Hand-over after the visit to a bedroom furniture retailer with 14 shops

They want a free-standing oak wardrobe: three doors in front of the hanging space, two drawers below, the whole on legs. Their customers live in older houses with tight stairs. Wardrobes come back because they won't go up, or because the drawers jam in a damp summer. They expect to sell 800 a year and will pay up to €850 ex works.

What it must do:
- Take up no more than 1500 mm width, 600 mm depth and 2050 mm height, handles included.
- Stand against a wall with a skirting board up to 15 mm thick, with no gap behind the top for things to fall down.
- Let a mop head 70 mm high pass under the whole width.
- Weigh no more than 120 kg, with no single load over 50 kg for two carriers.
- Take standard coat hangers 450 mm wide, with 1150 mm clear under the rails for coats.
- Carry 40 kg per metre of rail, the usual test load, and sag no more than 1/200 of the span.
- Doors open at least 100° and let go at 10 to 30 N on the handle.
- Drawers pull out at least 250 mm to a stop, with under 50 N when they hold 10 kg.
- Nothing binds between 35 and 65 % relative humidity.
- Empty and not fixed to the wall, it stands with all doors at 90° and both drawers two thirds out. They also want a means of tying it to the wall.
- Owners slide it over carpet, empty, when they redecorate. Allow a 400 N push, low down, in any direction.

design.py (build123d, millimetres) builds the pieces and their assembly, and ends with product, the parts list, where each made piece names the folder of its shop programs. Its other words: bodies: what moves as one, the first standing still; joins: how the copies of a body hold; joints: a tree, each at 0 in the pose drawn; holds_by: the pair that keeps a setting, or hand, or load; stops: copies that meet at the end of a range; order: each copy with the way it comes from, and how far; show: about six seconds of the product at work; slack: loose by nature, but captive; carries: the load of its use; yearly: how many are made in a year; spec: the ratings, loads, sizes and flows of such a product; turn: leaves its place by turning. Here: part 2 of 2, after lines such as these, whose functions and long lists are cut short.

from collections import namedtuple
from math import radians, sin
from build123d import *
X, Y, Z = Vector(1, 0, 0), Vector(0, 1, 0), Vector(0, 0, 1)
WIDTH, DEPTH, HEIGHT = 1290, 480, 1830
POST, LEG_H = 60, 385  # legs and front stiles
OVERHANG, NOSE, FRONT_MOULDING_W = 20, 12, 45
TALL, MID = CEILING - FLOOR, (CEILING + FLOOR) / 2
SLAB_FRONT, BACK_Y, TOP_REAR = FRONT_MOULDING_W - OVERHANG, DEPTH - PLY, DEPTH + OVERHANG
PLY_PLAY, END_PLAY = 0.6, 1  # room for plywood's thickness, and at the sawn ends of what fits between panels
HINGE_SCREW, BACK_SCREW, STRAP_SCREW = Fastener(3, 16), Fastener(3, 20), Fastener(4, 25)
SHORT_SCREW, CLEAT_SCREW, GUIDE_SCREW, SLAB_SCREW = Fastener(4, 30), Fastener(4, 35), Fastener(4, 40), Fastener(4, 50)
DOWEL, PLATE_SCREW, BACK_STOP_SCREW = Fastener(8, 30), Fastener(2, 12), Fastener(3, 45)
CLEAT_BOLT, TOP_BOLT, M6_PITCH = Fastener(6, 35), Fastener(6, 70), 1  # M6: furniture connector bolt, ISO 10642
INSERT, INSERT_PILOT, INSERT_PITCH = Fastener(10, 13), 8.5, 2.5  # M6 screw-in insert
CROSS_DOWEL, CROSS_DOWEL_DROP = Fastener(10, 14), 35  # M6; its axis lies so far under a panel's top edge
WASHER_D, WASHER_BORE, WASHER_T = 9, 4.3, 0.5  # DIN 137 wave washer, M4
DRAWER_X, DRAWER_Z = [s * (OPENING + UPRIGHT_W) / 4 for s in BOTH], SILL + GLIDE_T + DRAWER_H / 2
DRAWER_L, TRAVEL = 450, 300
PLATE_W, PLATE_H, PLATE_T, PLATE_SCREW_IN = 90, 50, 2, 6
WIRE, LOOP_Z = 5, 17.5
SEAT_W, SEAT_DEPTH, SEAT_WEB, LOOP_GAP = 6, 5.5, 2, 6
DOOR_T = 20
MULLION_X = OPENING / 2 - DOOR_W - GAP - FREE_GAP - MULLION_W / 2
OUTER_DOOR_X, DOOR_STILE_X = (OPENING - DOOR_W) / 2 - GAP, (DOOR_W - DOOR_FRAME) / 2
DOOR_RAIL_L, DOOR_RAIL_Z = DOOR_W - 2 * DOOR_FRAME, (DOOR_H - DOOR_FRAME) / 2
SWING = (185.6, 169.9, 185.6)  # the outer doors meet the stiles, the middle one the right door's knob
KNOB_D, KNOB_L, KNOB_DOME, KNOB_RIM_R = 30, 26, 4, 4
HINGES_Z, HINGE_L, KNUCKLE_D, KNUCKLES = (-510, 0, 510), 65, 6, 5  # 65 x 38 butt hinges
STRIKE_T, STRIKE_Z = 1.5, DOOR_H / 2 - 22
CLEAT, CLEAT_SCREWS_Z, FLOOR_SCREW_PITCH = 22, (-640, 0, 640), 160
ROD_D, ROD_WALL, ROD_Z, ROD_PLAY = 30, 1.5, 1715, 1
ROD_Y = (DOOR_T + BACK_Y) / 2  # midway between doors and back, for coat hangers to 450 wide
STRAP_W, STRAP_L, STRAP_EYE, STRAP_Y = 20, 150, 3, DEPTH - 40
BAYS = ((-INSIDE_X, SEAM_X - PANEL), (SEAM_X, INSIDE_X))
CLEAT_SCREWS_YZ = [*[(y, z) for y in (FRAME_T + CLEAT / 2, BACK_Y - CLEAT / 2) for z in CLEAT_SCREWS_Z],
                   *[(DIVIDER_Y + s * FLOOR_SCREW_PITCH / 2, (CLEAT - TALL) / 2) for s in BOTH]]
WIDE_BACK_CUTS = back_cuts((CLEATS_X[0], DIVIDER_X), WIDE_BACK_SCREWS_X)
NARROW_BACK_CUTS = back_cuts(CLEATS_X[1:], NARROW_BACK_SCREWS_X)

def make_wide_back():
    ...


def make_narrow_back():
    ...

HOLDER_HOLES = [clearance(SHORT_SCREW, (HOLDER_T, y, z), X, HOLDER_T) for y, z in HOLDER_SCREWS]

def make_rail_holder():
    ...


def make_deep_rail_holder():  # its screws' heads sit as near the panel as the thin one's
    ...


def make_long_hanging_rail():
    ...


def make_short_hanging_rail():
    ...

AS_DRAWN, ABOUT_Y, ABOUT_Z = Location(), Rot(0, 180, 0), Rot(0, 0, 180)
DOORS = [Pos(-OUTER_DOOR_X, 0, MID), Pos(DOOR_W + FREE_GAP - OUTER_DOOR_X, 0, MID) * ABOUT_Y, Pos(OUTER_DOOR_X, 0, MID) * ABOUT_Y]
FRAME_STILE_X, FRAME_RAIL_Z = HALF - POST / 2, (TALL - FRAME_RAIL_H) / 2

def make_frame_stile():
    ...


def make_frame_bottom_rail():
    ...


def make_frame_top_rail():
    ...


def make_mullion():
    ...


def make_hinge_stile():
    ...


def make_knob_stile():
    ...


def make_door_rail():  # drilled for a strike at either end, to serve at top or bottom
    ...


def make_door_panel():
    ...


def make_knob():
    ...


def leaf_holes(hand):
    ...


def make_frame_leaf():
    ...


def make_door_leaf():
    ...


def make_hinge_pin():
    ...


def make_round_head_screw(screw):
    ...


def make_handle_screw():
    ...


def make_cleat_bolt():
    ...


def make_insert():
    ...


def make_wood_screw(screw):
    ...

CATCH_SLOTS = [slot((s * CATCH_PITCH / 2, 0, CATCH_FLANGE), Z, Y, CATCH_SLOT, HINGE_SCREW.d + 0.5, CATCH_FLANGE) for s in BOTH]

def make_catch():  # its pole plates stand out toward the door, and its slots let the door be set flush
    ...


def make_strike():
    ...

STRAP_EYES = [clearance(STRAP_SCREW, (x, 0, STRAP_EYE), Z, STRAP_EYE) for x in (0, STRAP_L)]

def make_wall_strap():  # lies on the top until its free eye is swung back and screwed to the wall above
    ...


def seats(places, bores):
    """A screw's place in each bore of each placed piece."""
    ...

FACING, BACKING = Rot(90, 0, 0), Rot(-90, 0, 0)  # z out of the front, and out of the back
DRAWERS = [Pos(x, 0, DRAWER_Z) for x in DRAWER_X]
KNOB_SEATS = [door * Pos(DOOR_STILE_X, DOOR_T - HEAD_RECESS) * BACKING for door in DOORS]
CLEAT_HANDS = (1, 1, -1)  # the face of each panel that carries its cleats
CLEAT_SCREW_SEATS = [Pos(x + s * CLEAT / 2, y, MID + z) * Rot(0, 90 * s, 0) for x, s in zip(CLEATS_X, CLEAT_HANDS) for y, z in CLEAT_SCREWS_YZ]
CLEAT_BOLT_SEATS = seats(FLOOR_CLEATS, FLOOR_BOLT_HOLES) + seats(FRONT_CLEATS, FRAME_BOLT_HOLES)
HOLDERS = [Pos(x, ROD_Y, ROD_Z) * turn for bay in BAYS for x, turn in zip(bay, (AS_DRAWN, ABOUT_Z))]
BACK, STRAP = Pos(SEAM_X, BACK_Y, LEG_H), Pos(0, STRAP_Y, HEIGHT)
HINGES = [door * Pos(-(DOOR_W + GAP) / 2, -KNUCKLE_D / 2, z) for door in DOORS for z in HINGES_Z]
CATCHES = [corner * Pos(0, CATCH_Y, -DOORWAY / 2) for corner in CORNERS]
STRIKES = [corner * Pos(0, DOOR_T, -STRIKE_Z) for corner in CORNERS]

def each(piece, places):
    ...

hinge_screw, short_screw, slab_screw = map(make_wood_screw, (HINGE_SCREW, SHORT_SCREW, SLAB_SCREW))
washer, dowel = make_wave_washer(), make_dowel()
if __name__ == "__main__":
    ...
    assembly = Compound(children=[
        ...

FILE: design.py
        *each(make_wood_screw(CLEAT_SCREW), CLEAT_SCREW_SEATS),  # Cleat screw
        *each(make_cleat_bolt(), CLEAT_BOLT_SEATS),  # Cleat bolt
        *each(make_insert(), [seat * Pos(0, 0, -CLEAT) for seat in CLEAT_BOLT_SEATS]),  # Insert
        HOLDERS[1] * make_rail_holder(),  # Rail holder-1

        *each(make_deep_rail_holder(), HOLDERS[:1] + HOLDERS[2:]),  # Deep rail holder
        *each(short_screw, seats(HOLDERS, HOLDER_HOLES)),  # Holder screw
        Pos(sum(BAYS[0]) / 2, ROD_Y, ROD_Z) * make_long_hanging_rail(),  # Long hanging rail-1
        Pos(sum(BAYS[1]) / 2, ROD_Y, ROD_Z) * make_short_hanging_rail(),  # Short hanging rail-1
        BACK * make_wide_back(),  # Wide back-1
        BACK * make_narrow_back(),  # Narrow back-1
        *each(make_wood_screw(BACK_SCREW), seats([BACK], WIDE_BACK_CUTS + NARROW_BACK_CUTS)),  # Back screw
        STRAP * make_wall_strap(),  # Wall strap-1
        STRAP * Pos(STRAP_EYES[0].at) * make_wood_screw(STRAP_SCREW),  # Strap screw-1
        *each(make_frame_stile(), [Pos(0, 0, MID) * turn * Pos(-FRAME_STILE_X, 0) for turn in (AS_DRAWN, ABOUT_Y)]),  # Frame stile
        Pos(0, 0, MID - FRAME_RAIL_Z) * make_frame_bottom_rail(),  # Frame bottom rail-1
        Pos(0, 0, MID + FRAME_RAIL_Z) * make_frame_top_rail(),  # Frame top rail-1
        Pos(MULLION_X, 0, MID) * make_mullion(),  # Mullion-1
        *each(make_hinge_stile(), [d * Pos(-DOOR_STILE_X, 0) for d in DOORS]),  # Hinge stile
        *each(make_knob_stile(), [d * Pos(DOOR_STILE_X, 0) for d in DOORS]),  # Knob stile
        *each(make_door_rail(), [d * turn * Pos(0, 0, -DOOR_RAIL_Z) for d in DOORS for turn in (AS_DRAWN, ABOUT_Y)]),  # Door rail
        *each(make_door_panel(), [d * Pos(0, (DOOR_T - PLY_PLAY) / 2) for d in DOORS]),  # Door panel
        *each(make_knob(), [d * Pos(DOOR_STILE_X, 0) * FACING for d in DOORS]),  # Knob
        *each(washer, KNOB_SEATS),  # Knob washer
        *each(make_handle_screw(), [seat * Pos(0, 0, WASHER_T) for seat in KNOB_SEATS]),  # Knob screw
        *each(make_frame_leaf(), HINGES),  # Frame leaf
        *each(make_door_leaf(), HINGES),  # Door leaf
        *each(make_hinge_pin(), [Pos(h.position + Z * HINGE_L / 2) for h in HINGES]),  # Hinge pin
        *each(hinge_screw, seats(HINGES, leaf_holes(-1))),  # Frame leaf screw
        *each(hinge_screw, seats(HINGES, leaf_holes(1))),  # Door leaf screw
        *each(make_catch(), CATCHES),  # Catch
        *each(make_round_head_screw(HINGE_SCREW), seats(CATCHES, CATCH_SLOTS)),  # Catch screw
        *each(make_strike(), STRIKES),  # Strike
        *each(hinge_screw, [s * Pos(0, STRIKE_T) * BACKING for s in STRIKES]),  # Strike screw
    ])


# The product

def one(name, *numbers):
    return [f"{name}-{n}" for n in numbers or [1]]


def lot(name, count, index=0):
    """The copies of one door, drawer or panel, which has `count` of them."""
    return one(name, *range(index * count + 1, (index + 1) * count + 1))


def put(copies, way=None, travel=60):
    return {"put": copies} if way is None else {"put": copies, "from": list(way), "travel": travel}


def made(material, finish, *names):
    return {name: {"folder": name.lower().replace(" ", "_"), "material": material, "finish": finish} for name in names}


def wood_screws(screw, *names):
    return {name: {"bought": f"WOOD {screw.d}x{screw.length}"} for name in names}


def thread(male, d, pitch, top, bottom):
    return {"male": male, "d": d, "pitch": pitch, "from": [0, 0, top], "to": [0, 0, bottom]}


def round_head(screw, material, finish):
    return {"bought": f"round-head wood screw {screw.d} x {screw.length}", "material": material, "finish": finish,
            "threads": [thread(True, screw.d, -0.45 * screw.d, -screw.d, -screw.length)]}


def tape(size):
    return {"bought": f"self-adhesive PTFE glide tape {size}, etched back", "material": "PTFE", "finish": "#dcc9a0 plastic"}


def glued(these, those):
    return [[a, b, "glue"] for a in these for b in those]


DOOR_NAMES, DRAWER_NAMES = ("left door", "middle door", "right door"), ("left drawer", "right drawer")
LOOP_NAMES = ("left loop", "right loop")
DOOR_HANDS = (X, -X, -X)  # from the hinges to the knob
DOOR_MEETS = (["Hinge stile-1", "Frame stile-1"], ["Door panel-2", "Knob-3"], ["Hinge stile-3", "Frame stile-2"])
DOOR_PIECES = {"Hinge stile": 1, "Knob stile": 1, "Door rail": 2, "Door panel": 1, "Knob": 1, "Knob washer": 1, "Knob screw": 1,
               "Door leaf": 3, "Door leaf screw": 9, "Strike": 2, "Strike screw": 2}
DRAWER_PIECES = {"Drawer front": 1, "Drawer back": 1, "Drawer side": 2, "Drawer bottom": 1, "Backplate": 1, "Saddle": 1,
                 "Glide strip": 2, "Plate screw": 4, "Pull washer": 2, "Pull screw": 2}
PANELS = ("Left side-1", "Divider-1", "Right side-1")
PANEL_HOLDERS = ([(1, X)], [(2, -X), (3, X)], [(4, -X)])

FRONT_RAILS, REAR_RAILS = ["Lower front rail-1", "Upper front rail-1"], ["Lower rear rail-1", "Upper rear rail-1"]
FRAME_RAILS = ["Frame bottom rail-1", "Frame top rail-1"]
GUIDE_NAMES = ("Guide-1", "Centre guide-1", "Centre guide-2", "Guide-2")
HOLDER_NAMES = ("Deep rail holder-1", "Rail holder-1", "Deep rail holder-2", "Deep rail holder-3")


def panel_cleats(i):
    return one("Front cleat", i + 1) + one("Rear cleat", i + 1) + one("Floor cleat", i + 1)


def panel_dowels(i):
    """In the bottom, top and front edges."""
    return [lot("Dowel", 2, i + 3 * edge) for edge in range(3)]


def runner_steps(i):
    out = X if i % 2 else -X
    return {"group": f"runner {i + 1}", "steps": [
        put(lot("Runner", 1, i)), put([GUIDE_NAMES[i]], out), put(lot("Guide screw", 2, i), out)]}


def slab_steps(name, i, side_mouldings, *more):
    return {"group": name.lower(), "steps": [
        put(one(name)), put(lot("Front moulding", 1, i), -Y), put(one(side_mouldings, 1), -X), put(one(side_mouldings, 2), X), *more]}

def drawer_steps(i):
    left, right = lot("Drawer side", 2, i)
    return {"group": DRAWER_NAMES[i], "steps": [
        put(lot("Drawer front", 1, i)), put(lot("Backplate", 1, i), -Y), put(lot("Plate screw", 4, i), -Y), put(lot("Loop", 1, i), -Y),
        put(lot("Saddle", 1, i), -Y), put(lot("Pull washer", 2, i), Y), put(lot("Pull screw", 2, i), Y),
        put([left], -X), put(lot("Drawer back", 1, i), X, 600), put(lot("Drawer bottom", 1, i), X, 600), put([right], X),
        put(lot("Glide strip", 2, i), -Z)]}


def panel_steps(i):
    face = CLEAT_HANDS[i] * X
    steps = [put([PANELS[i]]), *[put([cleat], face) for cleat in panel_cleats(i)],
             put(lot("Cleat screw", len(CLEAT_SCREWS_YZ), i), face), put(lot("Cross dowel", 2, i), face)]
    for n, out in PANEL_HOLDERS[i]:
        steps += [put([HOLDER_NAMES[n - 1]], out), put(lot("Holder screw", 2, n - 1), out, 100)]
    return {"group": f"panel {i + 1}", "steps": steps + [put(dowels, out) for dowels, out in zip(panel_dowels(i), (-Z, Z, -Y))]}


def door_steps(i):
    hand, (first, second) = DOOR_HANDS[i], lot("Door rail", 2, i)
    return {"group": DOOR_NAMES[i], "steps": [
        put(lot("Hinge stile", 1, i)), put([first], hand), put(lot("Door panel", 1, i), hand, 400), put([second], Z * hand.X),
        put(lot("Knob stile", 1, i), hand), put(lot("Door leaf", 3, i), -hand), put(lot("Door leaf screw", 9, i), -hand),
        put(lot("Knob", 1, i), -Y), put(lot("Knob washer", 1, i), Y), put(lot("Knob screw", 1, i), Y),
        put(lot("Strike", 2, i), Y), put(lot("Strike screw", 2, i), Y)]}


def door_axis(i):
    return {"at": list(HINGES[3 * i + 1].position), "axis": [0, 0, -DOOR_HANDS[i].X]}


product = {
    "name": "Oak three-door wardrobe with two drawers",
    "yearly": 800,
    "pieces": {
        **made("oak", "oak", "Left leg", "Right leg", "Lower front rail", "Upper front rail", "Upright", "Front moulding",
               "Waist moulding", "Top moulding", "Drawer front", "Frame stile", "Frame bottom rail", "Frame top rail", "Mullion",
               "Hinge stile", "Knob stile", "Door rail"),
        # Plywood that is bought veneered with oak on both faces
        **made("plywood", "oak", "End panel", "Deck", "Top", "Left side", "Right side", "Divider", "Door panel", "Wide back", "Narrow back"),
        **made("plywood", "plywood", "Base back", "Drawer bottom"),
        **made("pine", "pine", "Lower rear rail", "Upper rear rail", "Drawer back", "Drawer side", "Front cleat", "Rear cleat", "Floor cleat"),
        **made("beech", "beech", "Runner", "Guide", "Centre guide", "Kicker", "Drawer stop", "Back stop", "Rail holder",
               "Deep rail holder"),
        **made("steel DC01", "nickel", "Long hanging rail", "Short hanging rail"),  # sawn from plated tube
        **made("brass C360", "antique brass", "Knob"),  # patinated before it is varnished
        **made("brass C360", "#54493c paint", "Saddle"),
        **made("brass C260", "#54493c paint", "Backplate"),
        **made("brass C260", "antique brass", "Loop"),  # half-hard wire, patinated before it is varnished
        **wood_screws(HINGE_SCREW, "Frame leaf screw", "Door leaf screw", "Strike screw"),
        **wood_screws(BACK_SCREW, "Back screw"),
        **wood_screws(SHORT_SCREW, "Holder screw", "Stop screw"),
        **wood_screws(BACK_STOP_SCREW, "Back stop screw"),
        **wood_screws(STRAP_SCREW, "Strap screw"),
        **wood_screws(CLEAT_SCREW, "Cleat screw"),
        **wood_screws(GUIDE_SCREW, "Guide screw"),
        **wood_screws(SLAB_SCREW, "Deck screw", "Top screw"),
        "Knob screw": {"bought": "ISO7045 M4x25"},
        "Pull screw": {"bought": "ISO7045 M4x25"},
        **{name: {"bought": "DIN137 M4"} for name in ("Knob washer", "Pull washer")},
        "Top bolt": {"bought": "ISO10642 M6x70"},
        "Cleat bolt": {"bought": "furniture connector bolt M6 x 35, 4 mm hex socket", "material": "cold-heading steel C10C",
                       "finish": "zinc steel", "threads": [thread(True, CLEAT_BOLT.d, M6_PITCH, 0, -CLEAT_BOLT.length)]},
        "Insert": {"bought": "screw-in insert for wood M6 x 13", "material": "zinc", "finish": "zinc steel",
                   "threads": [thread(True, INSERT.d, -INSERT_PITCH, 0, -INSERT.length), thread(False, CLEAT_BOLT.d, M6_PITCH, 0, -INSERT.length)]},
        "Cross dowel": {"bought": "cross dowel M6, 10 x 14", "material": "free-cutting steel 11SMnPb30", "finish": "zinc steel",
                        "threads": [thread(False, TOP_BOLT.d, M6_PITCH, CROSS_DOWEL.d / 2, -CROSS_DOWEL.d / 2)]},
        "Glide strip": tape("25 x 0.5"),
        "Kicker strip": tape("40 x 1"),
        "Plate screw": round_head(PLATE_SCREW, "brass C260", "antique brass"),
        "Catch screw": round_head(HINGE_SCREW, "cold-heading steel C10C", "zinc steel"),
        "Dowel": {"bought": "fluted beech dowel 8 x 30", "material": "beech", "finish": "beech"},  # drawn without flutes
        "Frame leaf": {"bought": "loose-pin butt hinge 65 x 38, three-knuckle leaf", "material": "steel DC01", "finish": "nickel"},
        "Door leaf": {"bought": "loose-pin butt hinge 65 x 38, two-knuckle leaf", "material": "steel DC01", "finish": "nickel"},
        "Hinge pin": {"bought": "loose-pin butt hinge 65 x 38, pin", "material": "cold-heading steel C10C", "finish": "nickel"},
        "Catch": {"bought": "magnetic cupboard catch, 10 N", "material": "ABS", "finish": "brown plastic", "grams": 15},  # with a magnet and steel poles
        "Strike": {"bought": "strike plate for a magnetic catch", "material": "steel DC01", "finish": "zinc steel"},
        "Wall strap": {"bought": "anti-tip wall strap 150 x 20", "material": "PA6", "finish": "black plastic"},  # soft webbing with steel eyes
    },
    "bodies": {
        "carcass": ["Deck-1"],
        **{name: [c for piece, n in DOOR_PIECES.items() for c in lot(piece, n, i)] for i, name in enumerate(DOOR_NAMES)},
        **{name: [c for piece, n in DRAWER_PIECES.items() for c in lot(piece, n, i)] for i, name in enumerate(DRAWER_NAMES)},
        **{name: lot("Loop", 1, i) for i, name in enumerate(LOOP_NAMES)},
    },
    "joins": [
        *glued(FRONT_RAILS, ["Left leg-1", "Right leg-1", "Upright-1"]),
        *glued(REAR_RAILS, ["Left leg-2", "Right leg-2", "Base back-1"]),
        *glued(["End panel-1"], ["Left leg-1", "Right leg-2"]), *glued(["End panel-2"], ["Right leg-1", "Left leg-2"]),
        *glued(lot("Runner", 4), [FRONT_RAILS[0], REAR_RAILS[0]]), *glued(lot("Kicker", 2), [FRONT_RAILS[1], REAR_RAILS[1]]),
        *[j for i in range(4) for j in glued(lot("Runner", 1, i), [GUIDE_NAMES[i]])],
        *[j for i in range(4) for j in glued(lot("Glide strip", 1, i), lot("Drawer side", 1, i))],
        *[j for i in range(2) for j in glued(lot("Kicker strip", 1, i), lot("Kicker", 1, i))],
        *glued(lot("Back stop", 2), [REAR_RAILS[0], "Base back-1"]),
        *glued(["Deck-1"], ["Front moulding-1", *lot("Waist moulding", 2)]), *glued(["Top-1"], ["Front moulding-2", *lot("Top moulding", 2)]),
        *[j for i in range(2) for j in glued(lot("Drawer side", 2, i), lot("Drawer front", 1, i) + lot("Drawer back", 1, i))],
        *[j for i in range(3) for j in glued([PANELS[i]], sum(panel_dowels(i), panel_cleats(i)))],
        *glued(FRAME_RAILS, ["Frame stile-1", "Frame stile-2", "Mullion-1"]),
        *[j for i in range(3) for j in glued(lot("Door rail", 2, i) + lot("Door panel", 1, i), lot("Hinge stile", 1, i) + lot("Knob stile", 1, i))],
        *[[f"Hinge pin-{n}", f"Frame leaf-{n}", "rests"] for n in range(1, 10)],
        *[[rail, holder, "rests"] for i, rail in enumerate(("Long hanging rail-1", "Short hanging rail-1")) for holder in HOLDER_NAMES[2 * i:2 * i + 2]],
    ],
    "joints": [
        # Two magnets hold each door shut, of which one is named
        *[{"name": name, "type": "hinge", "on": "carcass", "moves": name, **door_axis(i), "range": [0, SWING[i]],
           "holds_by": one("Catch", 2 * i + 1) + one("Strike", 2 * i + 1)} for i, name in enumerate(DOOR_NAMES)],
        *[{"name": name, "type": "slide", "on": "carcass", "moves": name, "at": list(DRAWERS[i].position), "axis": [0, -1, 0], "range": [0, TRAVEL]}
          for i, name in enumerate(DRAWER_NAMES)],
        *[{"name": name, "type": "hinge", "on": DRAWER_NAMES[i], "moves": name, "axis": [-1, 0, 0], "slack": True,
           "at": [DRAWER_X[i], -PLATE_T - SEAT_DEPTH / 2, DRAWER_Z + LOOP_Z]} for i, name in enumerate(LOOP_NAMES)],
    ],
    "stops": [
        *[{"joint": name, "at": 0, "between": one("Strike", 2 * i + 1) + one("Catch", 2 * i + 1)} for i, name in enumerate(DOOR_NAMES)],
        *[{"joint": name, "at": at, "between": pair} for name, at, pair in zip(DOOR_NAMES, SWING, DOOR_MEETS)],
        *[{"joint": name, "at": at, "between": one("Drawer back", i + 1) + one(stop, i + 1)}
          for i, name in enumerate(DRAWER_NAMES) for at, stop in ((0, "Back stop"), (TRAVEL, "Drawer stop"))],
    ],
    "order": [
        put(["Lower front rail-1"]), put(["Upright-1"], Z), put(["Upper front rail-1"], Z), put(["Left leg-1"], -X), put(["Right leg-1"], X),
        *[step for i in range(4) for step in (runner_steps(i), put([f"@runner {i + 1}"], Y))],
        put(lot("End panel", 2) + lot("Kicker", 2), Y),
        {"group": "rear frame", "steps": [put(["Lower rear rail-1"]), put(lot("Back stop", 2), Z), put(lot("Back stop screw", 6), Z),
                                          put(["Base back-1"], Z), put(["Upper rear rail-1"], Z),
                                          put(["Left leg-2"], X), put(["Right leg-2"], -X)]},
        put(["@rear frame"], Y), put(lot("Kicker strip", 2), -Z, LEG_H),
        *[step for i, name in enumerate(DRAWER_NAMES) for step in (drawer_steps(i), put([f"@{name}"], -Y, 500))],
        *[{"put": copies, "path": [[0, 0, -50], [80, 0, 0], [0, 0, 140]]} for copies in (lot("Drawer stop", 2), lot("Stop screw", 4))],
        slab_steps("Deck", 0, "Waist moulding", put(lot("Insert", 6), Z)), put(["@deck"], Z), put(lot("Deck screw", 8), Z),
        *[step for i in range(3) for step in (panel_steps(i), put([f"@panel {i + 1}"], Z))],
        put(lot("Cleat bolt", 6), Z, TALL),
        {"group": "front frame", "steps": [
            put(["Frame bottom rail-1"]), put(["Mullion-1"], Z), put(["Frame top rail-1"], Z), put(["Frame stile-1"], -X), put(["Frame stile-2"], X),
            *[step for i in range(3) for step in (put(lot("Frame leaf", 3, i), DOOR_HANDS[i]), put(lot("Frame leaf screw", 9, i), DOOR_HANDS[i]))],
            put(lot("Insert", 18)[6:], Y), put(lot("Catch", 6), Y),
            put(one("Catch screw", 1, 2, 7, 8, 11, 12), Z), put(one("Catch screw", 3, 4, 5, 6, 9, 10), -Z)]},
        put(["@front frame"], -Y), {"put": lot("Cleat bolt", 18)[6:], "path": [[0, 50, 0], [0, 0, TALL]]},
        put(["Long hanging rail-1", "Short hanging rail-1"], Z, 150),
        put(["Wide back-1"], Y), put(["Narrow back-1"], Y), put(lot("Back screw", len(WIDE_BACK_CUTS + NARROW_BACK_CUTS)), Y),
        slab_steps("Top", 1, "Top moulding"), put(["@top"], Z), put(lot("Top bolt", 6), Z, 80), put(lot("Top screw", 4), Z),
        put(["Wall strap-1"], Z), put(["Strap screw-1"], Z),
        *[step for i, name in enumerate(DOOR_NAMES) for step in (
            door_steps(i), {**put([f"@{name}"], -Y), "turn": {**door_axis(i), "angle": 90}}, put(lot("Hinge pin", 3, i), Z, 70))],
    ],
    "show": [
        {"move": {"left door": 105, "middle door": 95}, "seconds": 1.2},
        {"move": {"middle door": 0, "right door": 105, "left loop": 70, "right loop": 70}, "seconds": 1.2},
        {"move": {"left drawer": TRAVEL, "right drawer": TRAVEL / 2}, "seconds": 1.2},
        {"move": {"left drawer": 0, "right drawer": 0}, "seconds": 1.2},
        {"move": {"left door": 0, "right door": 0, "left loop": 0, "right loop": 0}, "seconds": 1.2},
    ],
    "carries": [{"on": ["Long hanging rail-1"], "newtons": 315}, {"on": ["Short hanging rail-1"], "newtons": 175},
                {"on": ["Drawer bottom-1"], "newtons": 100}, {"on": ["Drawer bottom-2"], "newtons": 100}],
    "spec": {"size": [WIDTH + 2 * OVERHANG, TOP_REAR + KNOB_L, HEIGHT + STRAP_EYE]},  # over the knobs and the strap
}
